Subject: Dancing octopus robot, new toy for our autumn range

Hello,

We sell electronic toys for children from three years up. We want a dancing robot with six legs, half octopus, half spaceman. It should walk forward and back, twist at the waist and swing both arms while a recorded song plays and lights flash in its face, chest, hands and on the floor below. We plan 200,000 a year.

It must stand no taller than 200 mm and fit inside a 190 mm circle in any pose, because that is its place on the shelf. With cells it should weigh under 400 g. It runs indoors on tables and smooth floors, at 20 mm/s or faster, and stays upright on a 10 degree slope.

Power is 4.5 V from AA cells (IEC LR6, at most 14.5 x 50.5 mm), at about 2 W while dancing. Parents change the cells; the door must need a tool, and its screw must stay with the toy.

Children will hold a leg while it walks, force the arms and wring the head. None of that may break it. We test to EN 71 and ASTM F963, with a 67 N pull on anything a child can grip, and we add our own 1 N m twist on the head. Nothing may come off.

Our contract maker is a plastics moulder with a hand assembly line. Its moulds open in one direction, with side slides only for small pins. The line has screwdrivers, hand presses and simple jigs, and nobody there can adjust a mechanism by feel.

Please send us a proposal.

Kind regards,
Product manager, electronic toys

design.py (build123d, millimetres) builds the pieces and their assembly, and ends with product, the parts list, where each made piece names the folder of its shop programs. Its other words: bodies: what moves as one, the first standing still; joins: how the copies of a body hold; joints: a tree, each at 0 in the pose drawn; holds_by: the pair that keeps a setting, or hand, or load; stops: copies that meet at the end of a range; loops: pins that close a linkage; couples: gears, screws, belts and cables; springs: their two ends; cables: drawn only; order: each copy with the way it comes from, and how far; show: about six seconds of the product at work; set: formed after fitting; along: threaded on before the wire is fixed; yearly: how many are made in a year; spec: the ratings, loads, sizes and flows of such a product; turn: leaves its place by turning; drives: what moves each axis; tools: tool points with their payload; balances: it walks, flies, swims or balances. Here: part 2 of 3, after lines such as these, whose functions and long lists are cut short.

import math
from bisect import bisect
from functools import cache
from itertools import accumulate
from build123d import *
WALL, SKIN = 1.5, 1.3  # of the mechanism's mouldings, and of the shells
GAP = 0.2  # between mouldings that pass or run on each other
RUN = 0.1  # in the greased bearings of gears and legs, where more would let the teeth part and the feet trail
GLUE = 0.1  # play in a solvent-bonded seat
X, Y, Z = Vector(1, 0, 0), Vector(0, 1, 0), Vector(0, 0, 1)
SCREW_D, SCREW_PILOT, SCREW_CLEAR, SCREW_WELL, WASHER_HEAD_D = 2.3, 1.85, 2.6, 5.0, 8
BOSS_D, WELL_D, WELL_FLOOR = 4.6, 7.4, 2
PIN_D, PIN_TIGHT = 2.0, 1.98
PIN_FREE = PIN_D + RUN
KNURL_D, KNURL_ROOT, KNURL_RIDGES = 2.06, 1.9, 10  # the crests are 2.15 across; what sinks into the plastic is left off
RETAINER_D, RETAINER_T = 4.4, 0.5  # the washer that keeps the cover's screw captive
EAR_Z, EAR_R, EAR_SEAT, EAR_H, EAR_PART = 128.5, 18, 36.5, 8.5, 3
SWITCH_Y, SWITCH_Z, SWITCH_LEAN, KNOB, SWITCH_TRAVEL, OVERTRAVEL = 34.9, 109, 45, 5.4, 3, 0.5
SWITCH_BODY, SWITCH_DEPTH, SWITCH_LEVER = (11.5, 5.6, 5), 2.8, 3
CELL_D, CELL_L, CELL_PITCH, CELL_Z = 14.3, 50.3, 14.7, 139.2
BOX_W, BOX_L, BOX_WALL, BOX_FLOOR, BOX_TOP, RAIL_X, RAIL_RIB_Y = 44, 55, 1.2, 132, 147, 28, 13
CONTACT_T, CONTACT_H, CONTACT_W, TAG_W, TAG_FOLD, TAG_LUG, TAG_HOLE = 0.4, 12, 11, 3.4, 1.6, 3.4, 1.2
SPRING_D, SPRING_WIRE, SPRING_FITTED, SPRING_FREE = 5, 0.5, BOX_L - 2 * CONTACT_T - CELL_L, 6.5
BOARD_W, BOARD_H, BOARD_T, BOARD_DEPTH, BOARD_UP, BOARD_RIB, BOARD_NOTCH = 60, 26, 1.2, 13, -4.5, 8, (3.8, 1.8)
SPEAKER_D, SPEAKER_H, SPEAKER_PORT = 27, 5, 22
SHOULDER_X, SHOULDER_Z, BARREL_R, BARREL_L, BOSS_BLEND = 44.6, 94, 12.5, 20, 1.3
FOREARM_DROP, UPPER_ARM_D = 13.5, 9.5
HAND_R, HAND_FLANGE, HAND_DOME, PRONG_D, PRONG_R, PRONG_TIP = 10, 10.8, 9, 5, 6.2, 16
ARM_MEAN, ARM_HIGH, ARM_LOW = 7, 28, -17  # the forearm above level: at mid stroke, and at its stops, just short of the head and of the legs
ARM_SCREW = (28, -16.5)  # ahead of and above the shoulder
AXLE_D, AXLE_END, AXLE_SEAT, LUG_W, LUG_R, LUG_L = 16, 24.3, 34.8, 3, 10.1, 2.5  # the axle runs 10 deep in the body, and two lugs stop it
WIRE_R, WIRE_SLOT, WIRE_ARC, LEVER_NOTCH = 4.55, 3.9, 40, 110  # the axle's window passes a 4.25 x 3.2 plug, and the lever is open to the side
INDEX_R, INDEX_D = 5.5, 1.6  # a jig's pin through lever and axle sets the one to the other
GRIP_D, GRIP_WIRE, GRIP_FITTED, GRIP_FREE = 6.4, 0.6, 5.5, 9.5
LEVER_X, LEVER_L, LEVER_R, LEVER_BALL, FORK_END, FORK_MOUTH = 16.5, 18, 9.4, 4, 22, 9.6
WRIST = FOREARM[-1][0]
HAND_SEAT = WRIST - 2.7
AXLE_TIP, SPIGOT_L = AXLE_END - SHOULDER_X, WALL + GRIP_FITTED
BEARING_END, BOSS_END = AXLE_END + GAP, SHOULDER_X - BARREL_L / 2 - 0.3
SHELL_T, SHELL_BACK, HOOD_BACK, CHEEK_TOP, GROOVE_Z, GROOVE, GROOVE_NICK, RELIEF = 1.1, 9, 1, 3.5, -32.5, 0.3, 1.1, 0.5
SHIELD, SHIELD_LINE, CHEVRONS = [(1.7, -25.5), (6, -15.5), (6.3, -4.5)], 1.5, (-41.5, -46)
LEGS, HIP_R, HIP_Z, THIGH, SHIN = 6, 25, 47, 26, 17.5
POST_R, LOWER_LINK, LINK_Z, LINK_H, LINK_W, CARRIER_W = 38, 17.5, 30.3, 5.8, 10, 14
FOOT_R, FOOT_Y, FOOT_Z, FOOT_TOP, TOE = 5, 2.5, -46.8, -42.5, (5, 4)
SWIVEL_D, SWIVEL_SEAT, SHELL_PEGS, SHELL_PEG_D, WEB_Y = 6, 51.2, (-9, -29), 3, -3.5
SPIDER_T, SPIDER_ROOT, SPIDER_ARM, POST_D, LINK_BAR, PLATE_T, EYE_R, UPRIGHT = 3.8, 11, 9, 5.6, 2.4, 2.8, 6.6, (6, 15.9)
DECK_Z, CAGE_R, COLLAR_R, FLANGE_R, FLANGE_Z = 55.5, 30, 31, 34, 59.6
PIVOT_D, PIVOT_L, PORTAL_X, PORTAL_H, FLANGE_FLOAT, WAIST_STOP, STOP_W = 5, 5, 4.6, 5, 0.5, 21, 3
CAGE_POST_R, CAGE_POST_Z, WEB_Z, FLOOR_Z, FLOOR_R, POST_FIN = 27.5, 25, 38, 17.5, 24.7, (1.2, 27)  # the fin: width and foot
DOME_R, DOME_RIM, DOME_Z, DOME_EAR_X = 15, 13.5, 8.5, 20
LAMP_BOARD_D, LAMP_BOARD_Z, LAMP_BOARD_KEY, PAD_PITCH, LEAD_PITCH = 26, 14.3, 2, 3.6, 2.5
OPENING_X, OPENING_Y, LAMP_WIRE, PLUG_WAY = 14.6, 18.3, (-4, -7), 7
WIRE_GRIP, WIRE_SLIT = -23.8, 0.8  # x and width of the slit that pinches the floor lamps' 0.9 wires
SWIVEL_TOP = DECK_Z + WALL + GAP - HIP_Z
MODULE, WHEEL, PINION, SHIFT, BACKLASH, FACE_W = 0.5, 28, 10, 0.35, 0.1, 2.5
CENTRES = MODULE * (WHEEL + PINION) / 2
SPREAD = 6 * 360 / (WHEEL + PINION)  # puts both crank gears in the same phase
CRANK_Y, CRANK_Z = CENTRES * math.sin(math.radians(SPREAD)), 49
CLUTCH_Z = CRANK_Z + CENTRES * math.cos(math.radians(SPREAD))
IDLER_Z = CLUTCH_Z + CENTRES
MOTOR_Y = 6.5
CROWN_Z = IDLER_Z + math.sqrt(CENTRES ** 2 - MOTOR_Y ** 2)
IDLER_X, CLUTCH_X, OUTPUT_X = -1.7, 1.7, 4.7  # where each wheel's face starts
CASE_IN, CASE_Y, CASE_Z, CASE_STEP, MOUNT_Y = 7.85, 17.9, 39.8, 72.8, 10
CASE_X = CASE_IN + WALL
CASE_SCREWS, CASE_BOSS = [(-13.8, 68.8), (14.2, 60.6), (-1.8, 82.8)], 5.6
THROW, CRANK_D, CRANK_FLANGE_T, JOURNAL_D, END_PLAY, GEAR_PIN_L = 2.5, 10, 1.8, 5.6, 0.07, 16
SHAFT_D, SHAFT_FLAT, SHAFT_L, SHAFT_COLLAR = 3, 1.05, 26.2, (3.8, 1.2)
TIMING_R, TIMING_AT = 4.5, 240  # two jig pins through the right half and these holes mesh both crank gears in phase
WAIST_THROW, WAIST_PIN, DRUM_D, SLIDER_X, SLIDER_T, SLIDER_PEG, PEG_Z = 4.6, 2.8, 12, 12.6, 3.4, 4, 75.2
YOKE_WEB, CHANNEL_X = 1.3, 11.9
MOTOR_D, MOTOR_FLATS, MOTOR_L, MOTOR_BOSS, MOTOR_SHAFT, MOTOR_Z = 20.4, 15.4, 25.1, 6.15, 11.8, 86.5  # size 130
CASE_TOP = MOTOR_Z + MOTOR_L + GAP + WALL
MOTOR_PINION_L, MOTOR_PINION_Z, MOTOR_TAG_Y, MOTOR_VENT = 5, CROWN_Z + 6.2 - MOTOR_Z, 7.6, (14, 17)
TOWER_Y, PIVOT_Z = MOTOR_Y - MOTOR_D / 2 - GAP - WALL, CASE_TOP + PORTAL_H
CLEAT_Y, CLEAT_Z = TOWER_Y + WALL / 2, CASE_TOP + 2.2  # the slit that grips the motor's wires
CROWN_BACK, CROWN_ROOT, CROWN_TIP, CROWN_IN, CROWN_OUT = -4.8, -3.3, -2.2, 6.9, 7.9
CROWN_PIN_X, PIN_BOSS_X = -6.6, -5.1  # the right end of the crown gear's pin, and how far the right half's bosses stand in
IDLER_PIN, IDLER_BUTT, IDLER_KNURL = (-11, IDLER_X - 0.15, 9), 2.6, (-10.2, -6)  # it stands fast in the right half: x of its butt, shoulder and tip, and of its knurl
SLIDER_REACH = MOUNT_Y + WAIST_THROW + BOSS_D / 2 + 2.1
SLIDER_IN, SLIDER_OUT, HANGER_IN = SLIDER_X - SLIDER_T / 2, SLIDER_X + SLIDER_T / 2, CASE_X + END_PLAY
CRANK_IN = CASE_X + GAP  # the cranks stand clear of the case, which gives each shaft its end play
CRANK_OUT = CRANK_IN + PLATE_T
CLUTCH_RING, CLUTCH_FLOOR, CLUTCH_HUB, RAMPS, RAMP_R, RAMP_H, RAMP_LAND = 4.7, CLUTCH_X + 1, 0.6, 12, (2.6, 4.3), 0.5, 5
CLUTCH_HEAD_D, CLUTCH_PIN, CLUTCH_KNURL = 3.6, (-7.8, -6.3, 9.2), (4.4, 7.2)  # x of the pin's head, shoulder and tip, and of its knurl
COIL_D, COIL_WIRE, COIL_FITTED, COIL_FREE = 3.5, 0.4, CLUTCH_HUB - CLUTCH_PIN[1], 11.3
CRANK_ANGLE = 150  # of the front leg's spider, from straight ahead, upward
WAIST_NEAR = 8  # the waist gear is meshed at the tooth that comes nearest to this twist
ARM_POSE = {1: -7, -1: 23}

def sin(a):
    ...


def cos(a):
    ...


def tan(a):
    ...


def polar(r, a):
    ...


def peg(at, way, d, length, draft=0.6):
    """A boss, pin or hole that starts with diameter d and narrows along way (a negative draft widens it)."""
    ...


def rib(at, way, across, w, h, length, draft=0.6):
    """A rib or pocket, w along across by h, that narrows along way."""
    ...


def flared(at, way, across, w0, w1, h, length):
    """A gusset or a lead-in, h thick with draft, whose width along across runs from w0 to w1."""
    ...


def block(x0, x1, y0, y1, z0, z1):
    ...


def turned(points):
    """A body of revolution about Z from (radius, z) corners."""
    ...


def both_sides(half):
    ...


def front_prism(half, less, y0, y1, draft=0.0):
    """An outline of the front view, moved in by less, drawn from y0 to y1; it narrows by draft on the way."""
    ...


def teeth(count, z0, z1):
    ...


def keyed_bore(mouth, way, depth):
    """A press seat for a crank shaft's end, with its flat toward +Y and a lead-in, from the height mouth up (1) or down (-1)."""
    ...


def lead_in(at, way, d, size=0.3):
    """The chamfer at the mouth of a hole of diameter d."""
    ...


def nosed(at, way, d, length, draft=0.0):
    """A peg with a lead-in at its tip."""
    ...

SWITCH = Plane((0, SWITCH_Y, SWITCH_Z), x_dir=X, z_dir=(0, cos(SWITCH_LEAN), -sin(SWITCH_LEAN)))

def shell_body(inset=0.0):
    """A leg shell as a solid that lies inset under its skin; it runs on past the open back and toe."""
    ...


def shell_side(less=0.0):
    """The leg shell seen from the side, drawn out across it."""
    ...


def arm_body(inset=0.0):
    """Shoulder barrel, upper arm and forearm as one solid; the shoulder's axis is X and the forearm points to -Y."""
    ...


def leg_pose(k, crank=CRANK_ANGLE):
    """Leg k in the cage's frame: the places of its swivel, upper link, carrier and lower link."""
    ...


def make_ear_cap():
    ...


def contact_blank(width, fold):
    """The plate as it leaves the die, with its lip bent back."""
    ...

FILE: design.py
def contact(width, fold):
    """The plate with its tag folded over under the box's floor."""
    blank, knee, end = contact_blank(width, fold), Axis((0, -BOX_WALL, CONTACT_T), X), BOX_WALL + CONTACT_T * math.pi / 4
    with BuildPart() as part:
        add(blank & block(-20, 20, -BOX_WALL, 20, -2, 1))
        add(peg((-TAG_W / 2, -BOX_WALL, CONTACT_T), X, 2 * CONTACT_T, TAG_W, 0) & block(-5, 5, -5, -BOX_WALL, 0, CONTACT_T))
        add((blank & block(-20, 20, -20, -end, -1, 1)).moved(Pos(0, end - BOX_WALL, 0)).rotate(knee, -90))
    return part.part


def make_bridge_contact():
    return contact(CELL_PITCH + CONTACT_W, TAG_FOLD)


def make_terminal_contact():
    return contact(CONTACT_W, TAG_LUG)


def coil(d, wire, length):
    with BuildPart() as part:
        with BuildSketch():
            Circle(d / 2)
            Circle(d / 2 - wire, mode=Mode.SUBTRACT)
        extrude(amount=length)
    return part.part


def make_cell_spring():
    return coil(SPRING_D, SPRING_WIRE, SPRING_FITTED)


def make_shoulder_spring():
    return coil(GRIP_D, GRIP_WIRE, GRIP_FITTED)


def make_clutch_spring():
    return coil(COIL_D, COIL_WIRE, COIL_FITTED)


def make_main_board():
    with BuildPart() as part:
        with BuildSketch():
            Rectangle(BOARD_W, BOARD_H)
            with GridLocations(BOARD_W, 2 * BOARD_RIB, 2, 2):
                SlotOverall(*BOARD_NOTCH, mode=Mode.SUBTRACT)
                Rectangle(BOARD_NOTCH[1] + 0.3, BOARD_NOTCH[1] + 0.3, rotation=45, mode=Mode.SUBTRACT)
        extrude(amount=BOARD_T)
    return part.part


def make_lamp_board():
    with BuildPart() as part:
        with BuildSketch():
            Circle(LAMP_BOARD_D / 2)
            with Locations((0, -LAMP_BOARD_D / 2)):
                SlotOverall(2 * LAMP_BOARD_KEY, LAMP_BOARD_KEY, rotation=90, mode=Mode.SUBTRACT)
        extrude(amount=BOARD_T)
    return part.part


# ---------------------------------------------------------------- arms


def wire_spot(x):
    """Where the hand's wires pass the axle's end: under its centre at mid stroke."""
    return x, (WIRE_R + 0.7) * sin(ARM_MEAN), -(WIRE_R + 0.7) * cos(ARM_MEAN)


@cache
def arm_half(side):
    """The left arm's outer (1) or inner (-1) half, with the groove for the hand and the bulkhead for its lamp."""
    forearm = Plane((0, 0, -FOREARM_DROP), z_dir=-Y)
    with BuildPart() as room:
        add(arm_body(SKIN))
        add(forearm * turned([(0, HAND_SEAT - 1.4), (2, HAND_SEAT - 1.4), (15, HAND_SEAT - 1.9), (15, 60), (0, 60)]), mode=Mode.SUBTRACT)
        add(forearm * turned([(0, HAND_SEAT - 2), (1.55, HAND_SEAT - 2), (1.55, HAND_SEAT - 0.4), (HAND_FLANGE + 0.15, HAND_SEAT - 0.05),
            (HAND_FLANGE + 0.15, HAND_SEAT + 1.3), (HAND_R + 0.15, HAND_SEAT + 1.4), (HAND_R + 0.15, WRIST + 1), (0, WRIST + 1)]))
    with BuildPart() as part:
        add(arm_body())
        add(room.part, mode=Mode.SUBTRACT)
        add(block(0, 30, -60, 30, -40, 30).moved(Pos(-30 * (side > 0), 0, 0)), mode=Mode.SUBTRACT)
        with Locations((side * (HAND_R + 0.85), -HAND_SEAT - 0.6, -FOREARM_DROP)):  # clocks the hand
            Box(1.1, 1.8, 2)
    return part.part


def arm_well(more=0.0):
    return peg((-WELL_FLOOR + more, -ARM_SCREW[0], ARM_SCREW[1]), -X, SCREW_WELL + 2 * more, 30, -1)


def make_arm_outer_left():
    screw = (0, -ARM_SCREW[0], ARM_SCREW[1])
    with BuildPart() as bosses:
        for at, deep in ((screw, 9), ((AXLE_SEAT - SHOULDER_X, 0, 0), 17.5)):
            add(peg(at, X, BOSS_D, 30, -0.6))
            add([peg(at, X, SCREW_PILOT + 0.1, deep, 0.55), lead_in(at, X, SCREW_PILOT + 0.1)], mode=Mode.SUBTRACT)
        add(arm_body(SKIN / 2) + block(-20, 0, -5, 5, -5, 5), mode=Mode.INTERSECT)
    with BuildPart() as part:
        add(arm_half(1))
        add(bosses.part)
        with BuildSketch(Plane.YZ.offset(BARREL_L / 2)):  # the ring on the shoulder's end
            Circle(6.5)
            Circle(5.3, mode=Mode.SUBTRACT)
        extrude(amount=-0.3, mode=Mode.SUBTRACT)
    return part.part


def make_arm_inner_left():
    screw = (0, -ARM_SCREW[0], ARM_SCREW[1])
    with BuildPart() as part:
        add(arm_half(-1))
        add(peg(screw, -X, WELL_D, 14, -1) & arm_body(SKIN / 2))
        add([arm_well(), peg(screw, -X, SCREW_CLEAR, 3, 0)], mode=Mode.SUBTRACT)
        # the hollow axle, with the spigot for the lever and its spring
        add(nosed((-BARREL_L / 2 + 0.5, 0, 0), -X, AXLE_D, -AXLE_TIP - BARREL_L / 2 + 0.5, 0.6))
        add(block(BOSS_END - LUG_L + 0.4 - SHOULDER_X, 0.5 - BARREL_L / 2, -LUG_W / 2, LUG_W / 2, -11, 11) & peg((0, 0, 0), -X, 2 * LUG_R, 20, 0))
        add(peg((AXLE_TIP + WALL, 0, 0), X, AXLE_D - 2 * SKIN - GAP, 13, -0.6), mode=Mode.SUBTRACT)
        add([nosed((AXLE_TIP, 0, 0), -X, BOSS_D + 0.1, SPIGOT_L, 0.6), peg((AXLE_TIP + WALL, 0, 0), X, BOSS_D + 0.4, AXLE_SEAT - AXLE_END - WALL)])
        add(peg((AXLE_SEAT - SHOULDER_X, 0, 0), -X, SCREW_CLEAR + 0.2, AXLE_SEAT - AXLE_END + SPIGOT_L + 1), mode=Mode.SUBTRACT)
        with BuildSketch(Plane((AXLE_TIP, 0, 0), x_dir=(0, cos(ARM_MEAN), sin(ARM_MEAN)), z_dir=X)):
            SlotArc(Edge.make_three_point_arc(*[polar(WIRE_R, -90 + k * WIRE_ARC / 2) for k in (-1, 0, 1)]), WIRE_SLOT)
            with Locations((0, INDEX_R)):
                Circle(INDEX_D / 2)
        extrude(amount=WALL, mode=Mode.SUBTRACT)
    return part.part


def make_arm_outer_right():
    with BuildPart() as part:
        add(make_arm_outer_left().mirror(Plane.YZ))
    return part.part


def make_arm_inner_right():
    with BuildPart() as part:
        add(make_arm_inner_left().mirror(Plane.YZ))
    return part.part


def hand_dome(inset):
    neck = WRIST - HAND_SEAT
    with BuildPart() as dome:
        with BuildSketch(Plane.XZ):
            with BuildLine():
                Polyline((0, neck + HAND_DOME - inset), (0, 0), (HAND_R - inset, 0), (HAND_R - inset - 0.05, neck))
                EllipticalCenterArc((0, neck), HAND_R - inset - 0.05, HAND_DOME - inset, arc_size=90)
            make_face()
        revolve(axis=Axis.Z)
    return dome.part


def make_hand():
    neck = WRIST - HAND_SEAT
    with BuildPart() as prong:
        add(peg((PRONG_R, 0, neck), Z, PRONG_D + 0.1, PRONG_TIP, 1))
        fillet(prong.edges().sort_by(Axis.Z)[-1], 1.5)
    with BuildPart() as part:
        add([hand_dome(0), peg((0, 0, 0), Z, 2 * HAND_FLANGE, 1.2, 0)])
        with PolarLocations(0, 4, 45):
            add(prong.part)
        add(hand_dome(SKIN), mode=Mode.SUBTRACT)
        add([peg((*polar(PRONG_R, 45 + 90 * k), 1.5), Z, PRONG_D - 2.4, neck + PRONG_TIP - 3, 1) for k in range(4)], mode=Mode.SUBTRACT)
        with GridLocations(2 * HAND_R + 2.3, 0, 2, 1):  # the notches that clock it
            Box(2, 2.3, 2.6, mode=Mode.SUBTRACT)
    return part.part


def lever_notch():
    """The hub's open side: the hand's wires are laid in here, and have room however far the arm is slipped."""
    rims = [Wire.make_polygon([(*polar(r, -90 + a), z) for r, a in ((inner, half), (inner, 0), (inner, -half), (24, -half), (24, half))])
            for z, inner, half in ((-2, 4.1, LEVER_NOTCH / 2), (10, 3.9, LEVER_NOTCH / 2 + 2))]
    return Solid.make_loft(rims, ruled=True)


def make_arm_lever():
    hub = AXLE_END - LEVER_X
    with BuildPart() as part:
        add(turned([(LEVER_R - 1.15, -1.2), (LEVER_R + 0.15, -1.2), (LEVER_R + 0.15, 0), (LEVER_R, hub), (BOSS_D / 2 + 0.4, hub), (BOSS_D / 2 + 0.15, hub - 0.3),
                    (BOSS_D / 2 + 0.15, hub - WALL), (LEVER_R - SKIN, hub - WALL)]))
        with BuildSketch():
            Polygon((3, LEVER_R - 0.9), (1.05, LEVER_L - 3), (1.05, LEVER_L), (-1.05, LEVER_L), (-1.05, LEVER_L - 3), (-3, LEVER_R - 0.9), align=None)
        extrude(amount=1.1, both=True)
        with Locations((0, LEVER_L)):
            Sphere(LEVER_BALL / 2, rotation=(0, 0, -90))
        add([lever_notch(), peg((0, INDEX_R, hub), -Z, INDEX_D, WALL, 0)], mode=Mode.SUBTRACT)
    return part.part


# ---------------------------------------------------------------- legs

def make_leg_shell():
    with BuildPart() as marks:
        add(block(-20, 20, -20, 20, GROOVE_Z - 0.5, GROOVE_Z + 0.5))
        with BuildSketch(Plane.XZ):
            with Locations(*[(0, z) for z in CHEVRONS]):
                Polygon((0, -0.7), (4.2, 3.1), (4.2, 4.5), (0, 0.7), (-4.2, 4.5), (-4.2, 3.1), align=None)
        extrude(amount=20)
        add(shell_body(GROOVE), mode=Mode.SUBTRACT)
    with BuildPart() as badge:
        add(front_prism(SHIELD, 0, -5, -15))
        add(front_prism(SHIELD, SHIELD_LINE, -4, -16), mode=Mode.SUBTRACT)
        add(shell_body(-RELIEF), mode=Mode.INTERSECT)
    with BuildPart() as pegs:
        for z in SHELL_PEGS:
            add([peg((0, WEB_Y - WALL, z), -Y, SHELL_PEG_D + 0.8, 10, -0.6), nosed((0, WEB_Y - WALL - 1, z), Y, SHELL_PEG_D, 4.2)])
        add(shell_body(SHELL_T / 2), mode=Mode.INTERSECT)
    with BuildPart() as part:
        add(shell_body())
        add(badge.part)
        add(shell_side(), mode=Mode.INTERSECT)
        add([shell_body(SHELL_T), marks.part], mode=Mode.SUBTRACT)
        add(pegs.part)
    return part.part


def toe():
    """The carrier's toe about the foot's centre. The foot is moulded onto it."""
    return rib((0, 0, FOOT_TOP - FOOT_Z + 1), -Z, X, *TOE, FOOT_TOP - FOOT_Z + 3, 1)


def make_leg_carrier():
    half, inner, back = CARRIER_W / 2, LINK_W / 2 + END_PLAY, Plane.XZ.offset(-WEB_Y)
    with BuildPart() as part:
        with BuildSketch(Plane.YZ) as cheek:
            Polygon((WEB_Y, -SHIN - 5), (3.2, -SHIN - 3.2), (3.2, 3.1), (WEB_Y, 3.3), align=None)
            fillet(cheek.vertices().filter_by(lambda v: v.X > 0), 2.5)
        extrude(amount=half, both=True)
        add(rib((0, WEB_Y, -10), Y, X, CARRIER_W, 50, 8), mode=Mode.INTERSECT)
        add(rib((0, WEB_Y, -10), Y, X, 2 * inner, 50, 8, -0.6), mode=Mode.SUBTRACT)
        with BuildSketch(back):
            Polygon(*both_sides([(6.5, FOOT_TOP + 2), (half, -SHIN - 9), (half, -1)]), align=None)
        extrude(amount=WALL)
        add(rib((0, WEB_Y, (FOOT_TOP - SHIN - 4.5 + 1) / 2), Y, X, 1.6, -FOOT_TOP - SHIN - 4.5 - 1, 4))
        # these continue the cheeks down to the toe: 67 N sideways on the foot puts 37 MPa on them
        add([rib((x, WEB_Y, (FOOT_TOP - SHIN + 1) / 2), Y, X, 1.5, -FOOT_TOP - SHIN - 2, 7) for x in (5.9, -5.9)])
        add(rib((0, WEB_Y, FOOT_TOP + 1.1), Y, X, 12, 2.8, FOOT_Y + TOE[1] / 2 - WEB_Y) & block(-7, 7, -10, 10, FOOT_TOP, 0))
        add(rib((0, WEB_Y, -SHIN - 4.8), Y, X, CARRIER_W - 1.2, 1.5, 3.4))
        add(Pos(0, FOOT_Y, FOOT_Z) * toe())
        for z, high in zip(SHELL_PEGS, (1.5, 4.2)):
            add(peg((0, WEB_Y, z), Y, SHELL_PEG_D + 2.7, high))
            add([peg((0, WEB_Y - WALL, z), Y, SHELL_PEG_D + GLUE, 8, 0), lead_in((0, WEB_Y - WALL, z), Y, SHELL_PEG_D + GLUE)], mode=Mode.SUBTRACT)
        for z in (0, -SHIN):
            add([peg((-half - 1, 0, z), X, PIN_TIGHT, CARRIER_W + 2, 0), lead_in((half, 0, z), -X, PIN_TIGHT)], mode=Mode.SUBTRACT)
    return part.part


def make_foot():
    top = FOOT_TOP - FOOT_Z
    with BuildPart() as part:
        with BuildSketch(Plane.XZ):
            with BuildLine():
                CenterArc((0, 0), FOOT_R, -90, 90)
                Polyline((FOOT_R, 0), (FOOT_R - 0.6, top), (0, top), (0, -FOOT_R))
            make_face()
        revolve(axis=Axis.Z)
        add(toe(), mode=Mode.SUBTRACT)  # moulded round the toe, without play
    return part.part


def link_eye():
    return peg((-LINK_W / 2, 0, 0), X, LINK_H, LINK_W, 0)


def make_upper_link():
    fork = SWIVEL_D / 2 + END_PLAY
    with BuildPart() as part:
        with BuildSketch(Plane.YZ):
            with Locations((-THIGH / 2, 0)):
                SlotCenterToCenter(THIGH, LINK_H)
        extrude(amount=LINK_W / 2, both=True)
        add(block(-fork, fork, -5.5, 5, -5, 5), mode=Mode.SUBTRACT)
        add(rib((0, -(THIGH + 1.5) / 2, -LINK_H / 2), Z, X, 2 * fork, THIGH - 7.5, LINK_H - WALL, 1), mode=Mode.SUBTRACT)
        for y in (0, -THIGH):
            add([peg((-LINK_W, y, 0), X, PIN_FREE, 2 * LINK_W, 0), lead_in((LINK_W / 2, y, 0), -X, PIN_FREE)], mode=Mode.SUBTRACT)
    return part.part


def make_lower_link():
    with BuildPart() as part:
        with BuildSketch():
            Circle(POST_D / 2 + 2)
            with Locations((0, -LOWER_LINK / 2)):
                Rectangle(3.8 + 2 * LINK_BAR, LOWER_LINK)
            with Locations((0, -LOWER_LINK / 2 - 1)):
                Rectangle(3.8, LOWER_LINK - 8.2, mode=Mode.SUBTRACT)
            Circle((POST_D + RUN) / 2, mode=Mode.SUBTRACT)
        extrude(amount=LINK_H / 2 - 0.05, both=True)
        add(Pos(0, -LOWER_LINK, 0) * link_eye())
        add([peg((-LINK_W, -LOWER_LINK, 0), X, PIN_FREE, 2 * LINK_W, 0), lead_in((LINK_W / 2, -LOWER_LINK, 0), -X, PIN_FREE)], mode=Mode.SUBTRACT)
        add([lead_in((0, 0, way * (LINK_H / 2 - 0.05)), -way * Z, POST_D + RUN, 0.2) for way in (1, -1)], mode=Mode.SUBTRACT)
    return part.part


def make_hip_swivel():
    seat = SWIVEL_SEAT - HIP_Z
    with BuildPart() as part:
        with BuildSketch(Plane.YZ):
            Circle(LINK_H / 2)
            Polygon((2.4, -1), (4.2, seat - 1.2), (4.2, seat), (-4.2, seat), (-4.2, seat - 1.2), (-2.4, -1), align=None)
        extrude(amount=SWIVEL_D / 2, both=True)
        add(nosed((0, 0, seat), Z, SWIVEL_D - RUN / 2, SWIVEL_TOP - seat, 0.55))
        add([peg((0, 0, SWIVEL_TOP), -Z, SCREW_PILOT + 0.05, SWIVEL_TOP - 2), lead_in((0, 0, SWIVEL_TOP), -Z, SCREW_PILOT)], mode=Mode.SUBTRACT)
        add([peg((-5, 0, 0), X, PIN_TIGHT, 10, 0), lead_in((SWIVEL_D / 2, 0, 0), -X, PIN_TIGHT)], mode=Mode.SUBTRACT)
    return part.part


def leg_spot(r, k):
    """x and y at radius r toward leg k; half steps lie between the legs."""
    return r * sin(360 / LEGS * k), -r * cos(360 / LEGS * k)


def spider_face(way):
    """The height, from the eyes, of the face that carries a spider's posts: they point up (1) or down (-1)."""
    return LINK_Z - way * LINK_H / 2 - CRANK_Z


def spider(way):
    """Three arms for the lower links of one tripod, hung on the two cranks of one side."""
    face, x = spider_face(way), HANGER_IN
    low = face - SPIDER_T * (way > 0)
    with BuildPart() as hanger:
        with BuildSketch(Plane.YZ.offset(x)):
            with Locations((CRANK_Y, 0), (-CRANK_Y, 0)):
                Circle(EYE_R)
            with Locations((0, -1.4)):
                Rectangle(2 * CRANK_Y, 2 * EYE_R - 3.4)
            Polygon((UPRIGHT[0], low + 1), (UPRIGHT[1], low + 1), (UPRIGHT[1], -8), (CRANK_Y + EYE_R - 1, -2), (UPRIGHT[0], -2), align=None)
            with Locations((CRANK_Y, 0), (-CRANK_Y, 0)):
                Circle((CRANK_D + RUN) / 2 + 0.02, mode=Mode.SUBTRACT)
        extrude(amount=PLATE_T)
    with BuildPart() as part:
        with BuildSketch(Plane.XY.offset(low + SPIDER_T)):
            with PolarLocations(0, 3, -90):
                Polygon((0, -SPIDER_ROOT / 2), (POST_R, -SPIDER_ARM / 2), (POST_R, SPIDER_ARM / 2), (0, SPIDER_ROOT / 2), align=None)
            with PolarLocations(POST_R, 3, -90):
                Circle(SPIDER_ARM / 2 + 0.05)
            with Locations((x + PLATE_T / 2, sum(UPRIGHT) / 2 - 0.5)):
                RectangleRounded(6, UPRIGHT[1] - UPRIGHT[0] + 2.6, 1.5)
        extrude(amount=-SPIDER_T, taper=1)
        add(hanger.part)
        for k in (0, 2, 4):
            tip = (*leg_spot(POST_R, k), face + way * (LINK_H + 0.1))
            add(nosed((*leg_spot(POST_R, k), face), way * Z, POST_D, LINK_H + 0.1))
            add([peg(tip, -way * Z, SCREW_PILOT + 0.05, LINK_H + 1.7), lead_in(tip, -way * Z, SCREW_PILOT)], mode=Mode.SUBTRACT)
    return part.part


def make_lower_spider():
    return spider(1)


def make_upper_spider():
    return spider(-1)


# ---------------------------------------------------------------- cage

def make_cage_top():
    deck, top = DECK_Z + WALL, FLANGE_Z + WALL
    with BuildPart() as webs:
        add(turned([(CAGE_R - 2.4, DECK_Z + 0.5), (CAGE_R - 2.2, WEB_Z), (CAGE_R - 1, WEB_Z), (CAGE_R, DECK_Z + 0.5)]))
        with BuildSketch(Plane.XZ.offset(15)) as window:
            Polygon(*both_sides([(11.5, WEB_Z - 1), (10.8, WEB_Z + 3), (7.5, DECK_Z - 1.8)]), align=None)
        opening = Solid.extrude(window.sketch.face(), (0, -20, 0))
        add([opening.rotate(Axis.Z, 360 / LEGS * k) for k in range(LEGS)], mode=Mode.SUBTRACT)
    with BuildPart() as part:
        add(turned([(0, DECK_Z), (COLLAR_R - 0.1, DECK_Z), (COLLAR_R, FLANGE_Z - 0.1), (FLANGE_R, FLANGE_Z + 0.1), (FLANGE_R, top - 0.1), (COLLAR_R, top + 0.1),
                    (COLLAR_R - 1.4, top + 0.1), (COLLAR_R - 1.5, deck), (0, deck)]))
        with BuildSketch(Plane.XY.offset(FLANGE_Z - 1)):  # the body's stops run in two gaps of the flange
            with PolarLocations(0, 2):
                side = Vector(*polar(STOP_W / 2, 90 + WAIST_STOP))
                far = side + Vector(*polar(45, WAIST_STOP))
                Polygon(*[(p.X, way * p.Y) for way, p in ((1, side), (-1, side), (-1, far), (1, far))], align=None)
            Circle(COLLAR_R + 0.1, mode=Mode.SUBTRACT)
        extrude(amount=WALL + 2, mode=Mode.SUBTRACT)
        add(webs.part)
        wide, foot = POST_FIN
        with PolarLocations(0, LEGS):
            add(flared((CAGE_POST_R + 2, 0, foot), Z, X, 2, 2.7, wide, DECK_Z - foot))
        for k in range(LEGS):
            hip, post = leg_spot(HIP_R, k), leg_spot(CAGE_POST_R, k + 0.5)
            add([peg((*hip, DECK_Z), -Z, SWIVEL_D + 3.4, DECK_Z - SWIVEL_SEAT - 0.1, 1), peg((*post, CAGE_POST_Z), Z, BOSS_D, DECK_Z - CAGE_POST_Z, -0.6)])
            add([peg((*hip, SWIVEL_SEAT), Z, SWIVEL_D + RUN / 2, 7, 0.55), lead_in((*hip, SWIVEL_SEAT + 0.1), Z, SWIVEL_D)], mode=Mode.SUBTRACT)
            add([peg((*post, CAGE_POST_Z), Z, SCREW_PILOT + 0.05, 8), lead_in((*post, CAGE_POST_Z), Z, SCREW_PILOT),
                 peg((*post, deck), -Z, 2.8, deck - CAGE_POST_Z - 9.5)], mode=Mode.SUBTRACT)
        # the gearbox's opening and lugs; the floor lamps' plug comes up through the notch for the forks, and its wires are pushed into a slit
        with BuildSketch(Plane.XY.offset(DECK_Z)):
            Rectangle(2 * OPENING_X, 2 * OPENING_Y)
            Rectangle(2 * FORK_END + 0.6, FORK_MOUTH + 1.6)
            with Locations((WIRE_GRIP + 1, 0)):
                Rectangle(4, WIRE_SLIT)
        extrude(amount=WALL, mode=Mode.SUBTRACT)
        for side in (1, -1):  # beams where the deck rests on the gearbox, and fences that keep the cranks on their shafts
            add(rib((0, side * (OPENING_Y + 2.7), DECK_Z), -Z, X, 39, 1.8, DECK_Z - SWIVEL_SEAT - 0.4) - peg((0, side * HIP_R, SWIVEL_SEAT), Z, SWIVEL_D + 1, 9, 0))
            for y in (CRANK_Y + 0.5, -CRANK_Y - 0.5):
                add(rib((side * (OPENING_X + 0.9), y, DECK_Z), -Z, X, 1.8, 5.4, DECK_Z - CRANK_Z + 1))
        for y in (MOUNT_Y, -MOUNT_Y):
            add(rib((-OPENING_X - 0.9, y, deck), Z, X, 1.8, 7, IDLER_Z + 2.5 - deck))
            with BuildSketch(Plane.YZ.offset(-OPENING_X + 1)):
                with Locations((y, IDLER_Z + 2)):
                    SlotCenterToCenter(4, SCREW_CLEAR, rotation=90)
            extrude(amount=-4, mode=Mode.SUBTRACT)
    return part.part


def floor_wells(more=0.0):
    return [peg((*leg_spot(CAGE_POST_R, k + 0.5), CAGE_POST_Z - WELL_FLOOR + more), -Z, SCREW_WELL + 2 * more, 20, -1) for k in range(LEGS)]


def make_cage_floor():
    with BuildPart() as part:
        with BuildSketch(Plane.XY.offset(FLOOR_Z)) as plate:
            RegularPolygon(FLOOR_R, LEGS, major_radius=False)
            with PolarLocations(CAGE_POST_R - 3, LEGS):
                SlotCenterToCenter(6, 9.5)
            with Locations(LAMP_WIRE):  # passes the lamp board's plug
                Circle(PLUG_WAY / 2, mode=Mode.SUBTRACT)
        extrude(amount=WALL)
        for k in range(LEGS):  # a rib from post to post rises to just under each spider arm's lowest place
            rest = CRANK_Z + spider_face((-1) ** k) - SPIDER_T * (k % 2 == 0) - THROW - 0.5
            wall = Vector(*leg_spot(CAGE_POST_R * cos(180 / LEGS), k), FLOOR_Z + WALL)
            across = Vector(-wall.Y, wall.X).normalized()
            add(flared((wall.X, wall.Y, rest), -Z, across, SPIDER_ARM - 2 if k % 2 else CAGE_POST_R - 6.1, CAGE_POST_R - 6, 1.2, rest - wall.Z))
        for k in range(LEGS):
            post = leg_spot(CAGE_POST_R, k + 0.5)
            add(peg((*post, FLOOR_Z + WALL), Z, WELL_D + 0.3, CAGE_POST_Z + 1.5 - FLOOR_Z - WALL, 1))
            add([peg((*post, CAGE_POST_Z), Z, BOSS_D + GAP, 2, -6), peg((*post, CAGE_POST_Z), -Z, SCREW_CLEAR, 3, 0)], mode=Mode.SUBTRACT)
        add(floor_wells(), mode=Mode.SUBTRACT)
        for x in (DOME_EAR_X, -DOME_EAR_X):
            add(peg((x, 0, FLOOR_Z + WALL), Z, BOSS_D + 0.2, 4.5, 1))
            add([peg((x, 0, FLOOR_Z), Z, SCREW_PILOT, 8, 0), lead_in((x, 0, FLOOR_Z), Z, SCREW_PILOT)], mode=Mode.SUBTRACT)
        for k in range(3):  # these pilot the dome and hold the lamp board down
            add(rib((LAMP_BOARD_D / 2 - 1, 0, FLOOR_Z), -Z, X, 2.2, 3, FLOOR_Z - LAMP_BOARD_Z - BOARD_T, 2).rotate(Axis.Z, 120 * k + 90))
    return part.part


def make_floor_dome():
    seat, facets = LAMP_BOARD_D / 2 + 0.2, 16
    rings = [(DOME_R - 0.1, DOME_RIM), (12, DOME_Z + 2.8), (8, DOME_Z + 1.1), (3.5, DOME_Z)]
    with BuildPart() as part:
        add(turned([(seat + 0.06, FLOOR_Z), (seat, LAMP_BOARD_Z), (seat - 1.15, LAMP_BOARD_Z), (seat - 1.2, DOME_RIM - 0.5), (DOME_R - 1, DOME_RIM - 0.1), (DOME_R, DOME_RIM), (DOME_R + 0.1, FLOOR_Z)]))
        add(Solid.make_loft([Wire.make_polygon([(*polar(r, 360 / facets * k), z) for k in range(facets)]) for r, z in rings], ruled=True))
        add(turned([(0, DOME_Z + 1.4), (3.5, DOME_Z + 1.5), (7.6, DOME_Z + 2.5), (seat - 1.8, DOME_Z + 4.1), (seat - 1.2, DOME_RIM + 0.2), (0, DOME_RIM + 0.2)]), mode=Mode.SUBTRACT)
        add(rib((0, 0.4 - seat, LAMP_BOARD_Z), Z, X, LAMP_BOARD_KEY - GAP, 1.4, 2))  # clocks the lamp board
        with BuildSketch(Plane.XY.offset(FLOOR_Z)):
            SlotCenterToCenter(2 * DOME_EAR_X, 6.4)
            Circle(DOME_R - 0.5, mode=Mode.SUBTRACT)
            with Locations((DOME_EAR_X, 0), (-DOME_EAR_X, 0)):
                Circle(SCREW_CLEAR / 2, mode=Mode.SUBTRACT)
        extrude(amount=-SKIN)
    return part.part


# ---------------------------------------------------------------- gearbox

def case_outline(less):
    front, back, step = -CASE_Y + less, MOTOR_Y + MOTOR_D / 2 + GAP + WALL - less, TOWER_Y + less
    with BuildSketch(Plane.YZ) as outline:
        Polygon((front, CASE_Z + less), (CASE_Y - less, CASE_Z + less), (CASE_Y - less, IDLER_Z), (back, CASE_STEP), (back, CASE_TOP - less),
                (step, CASE_TOP - less), (step, CASE_STEP - less), (front, CASE_STEP - less), align=None)
        fillet(outline.vertices().group_by(Axis.Y)[0], 8 - less)
    return outline.sketch.face()


def motor_notches():
    """The ways for the motor's two tags, the room under the pivot for the front one, and the slit that grips both wires."""
    tags = [block(-3, 3, MOTOR_Y + y - 1.6, MOTOR_Y + y + 1.6, CASE_TOP - 3, CASE_TOP + 1) for y in (MOTOR_TAG_Y, -MOTOR_TAG_Y)]
    return [*tags, block(-3, 3, TOWER_Y + WALL, 3.3, CASE_TOP, PIVOT_Z - WALL), block(-1, 1, CLEAT_Y - 2, CLEAT_Y + 2, CLEAT_Z - 0.47, CLEAT_Z + 0.47)]


def case_half(side):
    """A gearbox half on the left (1) or right (-1): the walls, the motor's cradle, the waist's pivot and the fork for an arm's lever."""
    way, ball = side * X, SHOULDER_Z + LEVER_L
    with BuildPart() as part:
        add(drafted(case_outline(0), way * CASE_X))
        add(drafted(case_outline(WALL), way * CASE_IN), mode=Mode.SUBTRACT)
        add(rib((0, MOTOR_Y, MOTOR_Z - 0.8), way, Y, MOTOR_D + 1.5, 1.4, CASE_IN + 0.5, -0.6))
        add([peg((0, MOTOR_Y, MOTOR_Z - 3), Z, MOTOR_BOSS + 0.1, 4, 0), peg((0, MOTOR_Y, CASE_TOP - 3), Z, MOTOR_BOSS + 0.1, 4, 0)], mode=Mode.SUBTRACT)
        # a portal over the motor's front tag carries half of the pivot; the battery box's socket holds both halves together
        add(rib((0, (TOWER_Y + 3.1) / 2, PIVOT_Z - 3), way, Y, 3 - TOWER_Y, 6, PORTAL_X))
        add([*motor_notches(), rib((side * CASE_IN, MOTOR_Y, MOTOR_Z + MOTOR_L / 2 - 1), way, Y, *MOTOR_VENT, WALL, 0)], mode=Mode.SUBTRACT)
        r, tip = PIVOT_D / 2, PIVOT_Z + PIVOT_L
        add(turned([(0, PIVOT_Z - 0.5), (r, PIVOT_Z - 0.5), (r, tip - 1), (1, tip), (0, tip)]) & block(*sorted((0, side * 5)), -5, 5, 0, 200))
        for y in (CASE_Y + 0.5, -CASE_Y - 0.5):  # the deck rests on these ledges
            add(rib((0, y, DECK_Z - 0.8), way, Y, 2.8, 1.6, CASE_X - 0.5))
        throat = LEVER_X + 1.5
        add(rib((side * (CASE_X - 0.5), 0, ball - 0.4), way, Y, FORK_MOUTH + 1.1, 3, FORK_END - CASE_X + 0.5))
        add([rib((side * CASE_X, 0, ball - 0.4), way, Y, LEVER_BALL + 0.3, 4, FORK_END, -0.6),
             flared((side * throat, 0, ball - 0.4), way, Y, LEVER_BALL + 0.3, FORK_MOUTH, 4, FORK_END - throat)], mode=Mode.SUBTRACT)
        for y, z in CASE_SCREWS:
            add(peg((0, y, z), way, CASE_BOSS, CASE_IN + 0.5, -0.6))
        for (y, z), toward in zip(CASE_SCREWS + CASE_SCREWS[::2], (-Y, Y, -Y, Z, Z)):  # webs from the bosses to the walls
            add(rib(Vector(0, y, z) + 1.4 * toward, way, toward, 2.8, CASE_BOSS - 0.4, CASE_IN + 0.5, -0.6))
        for y, z in CASE_SCREWS[::2]:
            add(rib((0, y - 1.4, z + 1.4), way, Y, 2.8, 2.8, CASE_IN + 0.5, -0.6))
    return part.part


def drafted(face, way):
    """A face drawn along way, its sides leaning in by 0.7 degrees."""
    rim = face.outer_wire()
    return Solid.make_loft([rim, rim.offset_2d(-way.length * tan(0.7), kind=Kind.INTERSECTION).moved(Pos(way))], ruled=True)


def make_gearbox_left():
    with BuildPart() as part:
        add(case_half(1))
        add(peg((CASE_X, MOTOR_Y, CROWN_Z), X, BOSS_D, 1.1, 0))
        add(peg((0, MOTOR_Y, CROWN_Z), X, PIN_D + RUN, CROWN_PIN_X + GEAR_PIN_L + 0.15, 0), mode=Mode.SUBTRACT)
        add([peg((0, 0, CLUTCH_Z), X, PIN_D + RUN, 12, 0), peg((0, 0, IDLER_Z), X, DRUM_D + 0.15, 12, 0)], mode=Mode.SUBTRACT)
        for y in (CRANK_Y, -CRANK_Y):  # the crank gears' hubs run in these
            seat = (OUTPUT_X + FACE_W + GAP, y, CRANK_Z)
            add(peg(seat, X, JOURNAL_D + 2.4, WALL, 0))
            add([peg(seat, X, JOURNAL_D + RUN, 3, 0), lead_in(seat, X, JOURNAL_D + RUN, 0.2)], mode=Mode.SUBTRACT)
        for y, z in CASE_SCREWS:
            add([peg((0, y, z), X, SCREW_PILOT + 0.05, CASE_IN + 0.4), peg((0, y, z), X, 3.7, 1, 1)], mode=Mode.SUBTRACT)
        for y in (MOUNT_Y, -MOUNT_Y):  # the waist slider's posts
            add([peg((CASE_X, y, IDLER_Z), X, BOSS_D + 1.8, SLIDER_IN - 0.1 - CASE_X, 1), nosed((CASE_X, y, IDLER_Z), X, BOSS_D - 0.2, SLIDER_OUT + 0.1 - CASE_X, 0.6)])
            add(peg((SLIDER_OUT + 0.1, y, IDLER_Z), -X, SCREW_PILOT, 7, 0), mode=Mode.SUBTRACT)
    return part.part

def make_gearbox_right():
    with BuildPart() as part:
        add(case_half(-1))
        add(peg((-CASE_X, 0, IDLER_Z), -X, IDLER_BUTT + 2.8, 1.2 - IDLER_PIN[0] - CASE_X))
        seats = [(MOTOR_Y, CROWN_Z, PIN_D + RUN, CROWN_PIN_X - 0.15), (0, IDLER_Z, IDLER_BUTT - 0.03, IDLER_PIN[0]), *[(y, CRANK_Z, SHAFT_D + RUN, -CASE_X) for y in (CRANK_Y, -CRANK_Y)]]
        for y, z, d, end in seats:
            add(peg((PIN_BOSS_X, y, z), -X, d + 2.6, CASE_IN + 0.5 + PIN_BOSS_X, -0.6))
            add([peg((PIN_BOSS_X, y, z), -X, d, PIN_BOSS_X - end, 0), lead_in((PIN_BOSS_X, y, z), -X, d)], mode=Mode.SUBTRACT)
        add([peg((0, y, CRANK_Z - TIMING_R), -X, INDEX_D, 12, 0) for y in (CRANK_Y, -CRANK_Y)], mode=Mode.SUBTRACT)
        seat = (CLUTCH_PIN[1] - GAP, 0, CLUTCH_Z)  # the clutch pin runs on its head
        add(peg(seat, -X, CLUTCH_HEAD_D + 2.8, CASE_IN + 0.5 + seat[0], -0.6))
        add([peg(seat, -X, CLUTCH_HEAD_D + RUN, seat[0] - CLUTCH_PIN[0] + 0.15, 0), lead_in(seat, -X, CLUTCH_HEAD_D + RUN)], mode=Mode.SUBTRACT)
        for y, z in CASE_SCREWS:
            add(peg((0, y, z), X, 3.55, 0.8, 6))
            add(peg((1, y, z), -X, SCREW_CLEAR - 0.15, 12, -0.6), mode=Mode.SUBTRACT)
        for y in (MOUNT_Y, -MOUNT_Y):  # the cage's lugs are screwed to these
            add(peg((-OPENING_X, y, IDLER_Z), X, BOSS_D, OPENING_X - CASE_X + 0.5, -0.6))
            add([peg((-OPENING_X, y, IDLER_Z), X, SCREW_PILOT + 0.05, OPENING_X - CASE_IN + 1), lead_in((-OPENING_X, y, IDLER_Z), X, SCREW_PILOT)], mode=Mode.SUBTRACT)
    return part.part


def bore(d, z0, z1):
    return [peg((0, 0, z0), Z, d, z1 - z0, 0), lead_in((0, 0, z0), Z, d, 0.15), lead_in((0, 0, z1), -Z, d, 0.15)]


def make_motor_pinion():
    with BuildPart() as part:
        add(teeth(PINION, 0, MOTOR_PINION_L))
        add(bore(PIN_TIGHT, 0, MOTOR_PINION_L), mode=Mode.SUBTRACT)
    return part.part


def crown_tooth_section(r):
    """A crown tooth at radius r is the rack on which the motor's pinion rolls there."""
    rolling = r * PINION / WHEEL
    angle = math.acos(MODULE * PINION / 2 * cos(20) / rolling)
    pinion = 2 * rolling * ((math.pi / 2 + 2 * SHIFT * tan(20)) / PINION + tan(20) - math.radians(20) - math.tan(angle) + angle)
    half = lambda z: (2 * math.pi * rolling / PINION - pinion - BACKLASH) / 2 - (z + rolling) * math.tan(angle)
    return Wire.make_polygon([(r, way * half(z), z) for way, z in ((1, CROWN_ROOT - 0.05), (1, CROWN_TIP), (-1, CROWN_TIP), (-1, CROWN_ROOT - 0.05))])


def make_crown_gear():
    with BuildPart() as part:
        add(peg((0, 0, CROWN_BACK), Z, 2 * CROWN_OUT + 0.3, CROWN_ROOT - CROWN_BACK, 0))
        with PolarLocations(0, WHEEL):
            add(Solid.make_loft([crown_tooth_section(r) for r in (CROWN_IN, CROWN_OUT)], ruled=True))
        add(teeth(PINION, CROWN_ROOT, IDLER_X + FACE_W + GAP))
        add(bore(PIN_TIGHT, CROWN_BACK, IDLER_X + FACE_W + GAP), mode=Mode.SUBTRACT)
    return part.part


def make_idler_gear():
    with BuildPart() as part:
        add([teeth(WHEEL, IDLER_X, IDLER_X + FACE_W), teeth(PINION, IDLER_X + FACE_W, OUTPUT_X - GAP)])
        add(peg((0, 0, IDLER_X), Z, PIN_D + RUN, OUTPUT_X - IDLER_X, 0), mode=Mode.SUBTRACT)
    return part.part


def idler_pin_profile():
    (butt, shoulder, tip), r, shank = IDLER_PIN, IDLER_BUTT / 2, PIN_D / 2
    return [(0, butt), (r - 0.3, butt), (r, butt + 0.3), (r, shoulder), (shank, shoulder), (shank, tip - 0.3), (shank - 0.3, tip), (0, tip)]


def make_idler_pin():  # the idler and the waist gear run on it; the rolled knurl on its butt is left off
    with BuildPart() as part:
        add(turned(idler_pin_profile()))
    return part.part


def ramp(root, tip):
    """One tooth of the clutch, from its root's height to its tip's."""
    base, land = 180 / RAMPS - RAMP_LAND / 2, RAMP_LAND / 2
    return Solid.make_loft([Wire.make_polygon([(*polar(r, a), z) for a, z in ((-base, root), (base, root), (land, tip), (-land, tip))]) for r in RAMP_R], ruled=True)


def make_clutch_wheel():
    with BuildPart() as part:
        add([teeth(WHEEL, CLUTCH_X, CLUTCH_X + FACE_W), peg((0, 0, CLUTCH_X), -Z, CLUTCH_HEAD_D + 0.3, CLUTCH_X - CLUTCH_HUB)])
        add(peg((0, 0, CLUTCH_FLOOR), Z, 2 * CLUTCH_RING, FACE_W, 0), mode=Mode.SUBTRACT)
        with PolarLocations(0, RAMPS):
            add(ramp(CLUTCH_FLOOR, CLUTCH_FLOOR + RAMP_H))
        add(peg((0, 0, CLUTCH_HUB), Z, PIN_D + RUN, 6, 0), mode=Mode.SUBTRACT)
    return part.part


def make_clutch_pinion():
    low, high = CLUTCH_FLOOR + RAMP_H + 0.02, CLUTCH_X + FACE_W
    with BuildPart() as part:
        add([peg((0, 0, low), Z, 2 * (CLUTCH_RING - 0.3), high - low, 0), teeth(PINION, high, CASE_IN - 0.15)])
        with PolarLocations(0, RAMPS, 180 / RAMPS):
            add(ramp(low, low - RAMP_H))
        add(bore(PIN_TIGHT, low, CASE_IN - 0.15), mode=Mode.SUBTRACT)
    return part.part


def clutch_pin_profile():
    (head, shoulder, tip), r, shank = CLUTCH_PIN, CLUTCH_HEAD_D / 2, PIN_D / 2
    return [(0, head), (r - 0.2, head), (r, head + 0.2), (r, shoulder), (shank + 0.15, shoulder), (shank, shoulder + 0.15), (shank, tip - 0.2), (shank - 0.2, tip), (0, tip)]


def make_clutch_pin():  # its rolled knurl, under the pinion, is left off
    with BuildPart() as part:
        add(turned(clutch_pin_profile()))
    return part.part


def make_crank_gear():
    face = OUTPUT_X + FACE_W
    with BuildPart() as part:
        add([teeth(WHEEL, OUTPUT_X, face), nosed((0, 0, face), Z, JOURNAL_D, CASE_X - 0.05 - face)])
        add([keyed_bore(OUTPUT_X, 1, 6), peg((*polar(TIMING_R, TIMING_AT), OUTPUT_X), Z, INDEX_D, FACE_W, 0)], mode=Mode.SUBTRACT)
    return part.part


def make_waist_gear():
    face = OUTPUT_X + FACE_W
    with BuildPart() as part:
        add([teeth(WHEEL, OUTPUT_X, face), peg((0, 0, face), Z, DRUM_D + 0.35, CASE_IN - 0.15 - face, 0), nosed((0, 0, face), Z, DRUM_D, SLIDER_IN - 0.2 - face, 0.6)])
        add(nosed((WAIST_THROW, 0, SLIDER_IN - 1.2), Z, WAIST_PIN - 0.02, SLIDER_T - YOKE_WEB + 1))
        with BuildSketch(Plane.XY.offset(OUTPUT_X)):
            Circle(DRUM_D / 2 - 1.4)
            Circle(2.2, mode=Mode.SUBTRACT)
        extrude(amount=SLIDER_IN - 1.6 - OUTPUT_X, taper=0.6, mode=Mode.SUBTRACT)
        add(peg((0, 0, OUTPUT_X), Z, PIN_D + RUN, IDLER_PIN[2] + 0.15 - OUTPUT_X, 0), mode=Mode.SUBTRACT)
        add(lead_in((0, 0, OUTPUT_X), Z, PIN_D + RUN), mode=Mode.SUBTRACT)
    return part.part


def make_leg_crank():
    """The flat lies square to the throw, so the same crank on the shaft's other end stands half a turn on."""
    with BuildPart() as part:
        add([nosed((THROW, 0, CRANK_OUT), -Z, CRANK_D, PLATE_T), peg((THROW, 0, CRANK_OUT), Z, CRANK_D + 2.4, CRANK_FLANGE_T, 0)])
        add(keyed_bore(CRANK_IN, 1, SHAFT_L / 2 - CRANK_IN), mode=Mode.SUBTRACT)
        with BuildSketch(Plane.XY.offset(CRANK_IN + WALL)):
            with Locations((THROW, 0)):
                Circle(CRANK_D / 2 - WALL)
            Circle(SHAFT_D / 2 + WALL, mode=Mode.SUBTRACT)
        extrude(amount=5, mode=Mode.SUBTRACT)
    return part.part


def crank_shaft_profile():
    r, end, (collar, wide) = SHAFT_D / 2, SHAFT_L / 2, SHAFT_COLLAR
    return [(0, -end), (r - 0.3, -end), (r, 0.3 - end), (r, OUTPUT_X - wide), (collar / 2, OUTPUT_X - wide), (collar / 2, OUTPUT_X), (r, OUTPUT_X), (r, end - 0.3), (r - 0.3, end), (0, end)]


def shaft_flats():
    return [(-SHAFT_L / 2, -CASE_X), (OUTPUT_X, SHAFT_L / 2)]


def make_crank_shaft():
    with BuildPart() as part:
        add(turned(crank_shaft_profile()))
        add([block(-2, 2, SHAFT_FLAT, 2, *ends) for ends in shaft_flats()], mode=Mode.SUBTRACT)
    return part.part


def yoke_groove():
    return block(-WAIST_PIN / 2 - 0.07, WAIST_PIN / 2 + 0.07, -10, WAIST_THROW + WAIST_PIN / 2 + GAP, -SLIDER_T, SLIDER_T / 2 - YOKE_WEB)


def make_waist_slider():
    """A yoke for the waist gear's pin that slides fore and aft on two posts; its upright peg rocks the torso.
    A web closes the back of the groove: 1 N m on the head, at dead centre, puts 15 MPa on it, 33 on the peg and 42 on the gear's pin."""
    post, bar = BOSS_D / 2, 2.7
    top = WAIST_THROW + WAIST_PIN / 2 + GAP
    with BuildPart() as part:
        with BuildSketch():
            RectangleRounded(2 * SLIDER_REACH, 2 * (post + bar), 3)
            Polygon(*both_sides([(8.5, post + bar - 1), (8.5, post + bar), (3.5, top + bar)]), align=None)
            with Locations((MOUNT_Y, 0), (-MOUNT_Y, 0)):
                SlotCenterToCenter(2 * WAIST_THROW + 0.3, 2 * post, mode=Mode.SUBTRACT)
        extrude(amount=SLIDER_T / 2, both=True)
        add(nosed((0, top + 1, 0), Y, SLIDER_PEG, PEG_Z + 1.7 - IDLER_Z - top - 1))
        add(yoke_groove(), mode=Mode.SUBTRACT)
    return part.part


# ---------------------------------------------------------------- bought parts

def make_screw(length, head_d=4.4):
    with BuildPart() as part:
        rim = [(head_d / 2, 0), (head_d / 2, 0.6), (2.2, 0.6)] if head_d > 5 else [(head_d / 2, 0)]
        add(turned([(0, -length), (0.25, -length), (SCREW_D / 2, 1.84 - length), (SCREW_D / 2, 0), *rim, (2.2, 1.1), (1.45, 1.9), (0, 1.9)]))
        for turn in (0, 90):
            with Locations(Location((0, 0, 1.9), (0, 0, turn))):
                Box(2.2, 0.5, 1.8, mode=Mode.SUBTRACT)
    return part.part


def knurled(shaft, start, band):
    with BuildPart() as part:
        add(shaft)
        add(peg((0, 0, start), Z, KNURL_D, band, 0), mode=Mode.SUBTRACT)
        with BuildSketch(Plane.XY.offset(start)):
            Polygon(*[polar((KNURL_D, KNURL_ROOT)[k % 2] / 2, 180 / KNURL_RIDGES * k) for k in range(2 * KNURL_RIDGES)], align=None)
        extrude(amount=band)
    return part.part


def make_pin(length, start, band):
    with BuildPart() as part:
        Cylinder(PIN_D / 2, length, align=(Align.CENTER, Align.CENTER, Align.MIN))
        chamfer(part.edges().filter_by(GeomType.CIRCLE), 0.2)
    return knurled(part.part, start, band)


def make_retainer():
    with BuildPart() as part:
        add(turned([(SCREW_D / 2, 0), (RETAINER_D / 2, 0), (RETAINER_D / 2, RETAINER_T), (SCREW_D / 2, RETAINER_T)]))
    return part.part


def make_motor():
    with BuildPart() as part:
        with BuildSketch():
            Circle(MOTOR_D / 2)
            Rectangle(MOTOR_FLATS, MOTOR_D, mode=Mode.INTERSECT)
        extrude(amount=MOTOR_L)
        add([peg((0, 0, 0), -Z, MOTOR_BOSS, 1.6, 0), peg((0, 0, MOTOR_L), Z, MOTOR_BOSS, 2.1, 0)])
        for y in (MOTOR_TAG_Y, -MOTOR_TAG_Y):
            add(block(-1, 1, y - 0.2, y + 0.2, MOTOR_L, MOTOR_L + 3))
        add([peg((0, 0, -2), Z, PIN_D + 0.06, MOTOR_L + 3, 0), peg((0, 0, 2), Z, 13.6, 19, 0)], mode=Mode.SUBTRACT)
    return part.part


def make_motor_rotor():
    with BuildPart() as part:
        add([peg((0, 0, -MOTOR_SHAFT), Z, PIN_D, MOTOR_SHAFT + MOTOR_L + 0.8, 0), peg((0, 0, 2.1), Z, 13, 18.8, 0)])
    return knurled(part.part, MOTOR_PINION_Z + 0.5, MOTOR_PINION_L - 1)


def make_cell():
    with BuildPart() as part:
        add(turned([(0, 0), (6.75, 0), (CELL_D / 2, 0.5), (CELL_D / 2, 48.6), (6.75, 49.1), (2.55, 49.1), (2.55, CELL_L), (0, CELL_L)]))
    return part.part


def make_lamp():
    with BuildPart() as part:
        add(peg((0, 0, 0), Z, 3, 5.16, 0))
        fillet(part.edges().sort_by(Axis.Z)[-1], 1.45)
        add([peg((0, 0, 0), Z, 3.8, 1, 0), block(-1.5, 1.5, -0.25, 0.25, -4, 0)])
    return part.part


def make_speaker():
    with BuildPart() as part:
        r = SPEAKER_D / 2
        add(turned([(0, 1), (r - 1.5, 0.6), (r - 1.5, 0), (r, 0), (r, 2.2), (8, 3), (7.5, SPEAKER_H), (0, SPEAKER_H)]))
        add(block(-3, 3, -11.5, -8.5, 2, 3.2))
    return part.part


def make_switch():
    length, width, height = SWITCH_BODY
    with BuildPart() as part:
        add(block(-length / 2, length / 2, -width / 2, width / 2, -height, 0))
        for x in (-SWITCH_TRAVEL, 0, SWITCH_TRAVEL):
            add(block(x - 0.4, x + 0.4, -0.2, 0.2, -height - 3, -height))
        run = (SWITCH_LEVER + SWITCH_TRAVEL) / 2
        add([block(-run, run, -1.55, 1.55, -1, 0), block(-run - 1, run + 1, -2.05, 2.05, -3.05, -0.55)], mode=Mode.SUBTRACT)
    return part.part


def make_switch_slider():
    half = SWITCH_LEVER / 2
    with BuildPart() as part:
        add([block(-half, half, -half, half, -1, 5), block(-half - 0.9, half + 0.9, -2, 2, -3, -0.6)])
    return part.part


# ---------------------------------------------------------------- where everything stands

def meshed(angle, teeth_a, teeth_b, toward):
    """The angle of a tooth of gear b, which lies in the direction toward from gear a with a tooth at angle."""
    return toward + 180 + 180 / teeth_b - (angle - toward) * teeth_a / teeth_b


def waist_of(gear_angle):
    return math.degrees(math.atan2(WAIST_THROW * cos(gear_angle), SLIDER_X))


def swing_of(waist):
    return math.degrees(math.asin(LEVER_X * tan(waist) / LEVER_L))


CRANK_TURN = 180 - CRANK_ANGLE
CLUTCH_TURN = meshed(CRANK_TURN, WHEEL, PINION, 90 - SPREAD)
IDLER_TURN = meshed(CLUTCH_TURN, WHEEL, PINION, 90)
CROWN_TURN = meshed(IDLER_TURN, WHEEL, PINION, math.degrees(math.acos(MOTOR_Y / CENTRES)))
MOTOR_TURN = 180 + 180 / PINION + (CROWN_TURN - 90) * WHEEL / PINION
WAIST_TURN = min((a for k in range(WHEEL) if sin(a := meshed(CLUTCH_TURN, PINION, WHEEL, 90) + 360 / WHEEL * k) > 0), key=lambda a: abs(waist_of(a) - WAIST_NEAR))
WAIST, WAIST_MOST = waist_of(WAIST_TURN), waist_of(0)
SWING, SWING_MOST = swing_of(WAIST), swing_of(WAIST_MOST)
SLIDE = WAIST_THROW * cos(WAIST_TURN)
STAND = FOOT_R - min((leg_pose(k)[2] * Pos(0, FOOT_Y, FOOT_Z)).position.Z for k in range(LEGS))

TORSO = Pos(0, 0, STAND)
CAGE = TORSO * Rot(0, 0, -WAIST)
SIDES = {1: "left", -1: "right"}
ARM = {s: TORSO * Pos(s * SHOULDER_X, 0, SHOULDER_Z) * Rot(-ARM_POSE[s], 0, 0) for s in SIDES}
LEVER = {s: TORSO * Pos(s * LEVER_X, 0, SHOULDER_Z) * Rot(s * SWING, 0, 0) * Plane((0, 0, 0), x_dir=s * Y, z_dir=s * X).location for s in SIDES}
EAR = {s: TORSO * Plane((s * EAR_SEAT, 0, EAR_Z), x_dir=s * Y, z_dir=s * X).location for s in SIDES}
SWIVEL, UPPER, CARRIER, LOWER = ([CAGE * leg_pose(k)[i] for k in range(LEGS)] for i in range(4))
SPIDER = {way: CAGE * Pos(0, way * THROW * cos(CRANK_TURN), CRANK_Z + way * THROW * sin(CRANK_TURN)) * Rot(0, 0, 90 - 90 * way) for way in (1, -1)}
MOTOR = CAGE * Pos(0, MOTOR_Y, MOTOR_Z)
SLIDER = CAGE * Plane((SLIDER_X, SLIDE, IDLER_Z), x_dir=Y, z_dir=X).location
SWITCH_AT = TORSO * SWITCH.location * Pos(0, 0, -SWITCH_DEPTH)
CELLS = [(-CELL_PITCH, 1), (0, -1), (CELL_PITCH, 1)]  # x, and the end at which plus lies
CONTACT_FACE = BOX_L / 2 - CONTACT_T
CLUTCH = CAGE * Plane((0, 0, CLUTCH_Z), x_dir=(0, cos(CLUTCH_TURN), sin(CLUTCH_TURN)), z_dir=X).location
GRIP_SEAT = AXLE_END - LEVER_X - SPIGOT_L


def facing(frame, at, way):
    return frame * Plane(Vector(at), z_dir=way).location


def axle(y, z, turn, side=1):
    return CAGE * Plane((0, y, z), x_dir=(0, cos(turn), sin(turn)), z_dir=side * X).location


def contact_place(x, end):
    return TORSO * Plane((x, end * BOX_L / 2, BOX_FLOOR), x_dir=end * X, z_dir=-end * Y).location


def wrist(s, ahead):
    return ARM[s] * Plane((0, -ahead, -FOREARM_DROP), x_dir=X, z_dir=-Y).location


if __name__ == "__main__":
    shell, carrier, foot, upper_link, lower_link, swivel = make_leg_shell(), make_leg_carrier(), make_foot(), make_upper_link(), make_lower_link(), make_hip_swivel()
    crank, crank_gear, crank_shaft, lever, hand, ear_cap = make_leg_crank(), make_crank_gear(), make_crank_shaft(), make_arm_lever(), make_hand(), make_ear_cap()
    bridge, terminal, spring, cell, lamp = make_bridge_contact(), make_terminal_contact(), make_cell_spring(), make_cell(), make_lamp()
    screw_6, screw_8, screw_16, washer_screw, lever_screw = make_screw(6), make_screw(8), make_screw(16), make_screw(5, WASHER_HEAD_D), make_screw(25, WASHER_HEAD_D)
    hip_pin, leg_pin, gear_pin = make_pin(LINK_W, LINK_W / 2 - 2, 4), make_pin(CARRIER_W, CARRIER_W - 1.7, 1.4), make_pin(GEAR_PIN_L, 4, 2.5)
    shoulder_spring = make_shoulder_spring()
    assembly = Compound(children=[
        CAGE * make_cage_top(),  # Cage top-1
        CAGE * make_cage_floor(),  # Cage floor-1
        CAGE * make_floor_dome(),  # Floor dome-1
        CAGE * Pos(0, 0, LAMP_BOARD_Z + BOARD_T) * Rot(0, 180, 0) * make_lamp_board(),  # Lamp board-1
        CAGE * make_gearbox_left(),  # Gearbox left-1
        CAGE * make_gearbox_right(),  # Gearbox right-1
        MOTOR * make_motor(),  # Motor-1
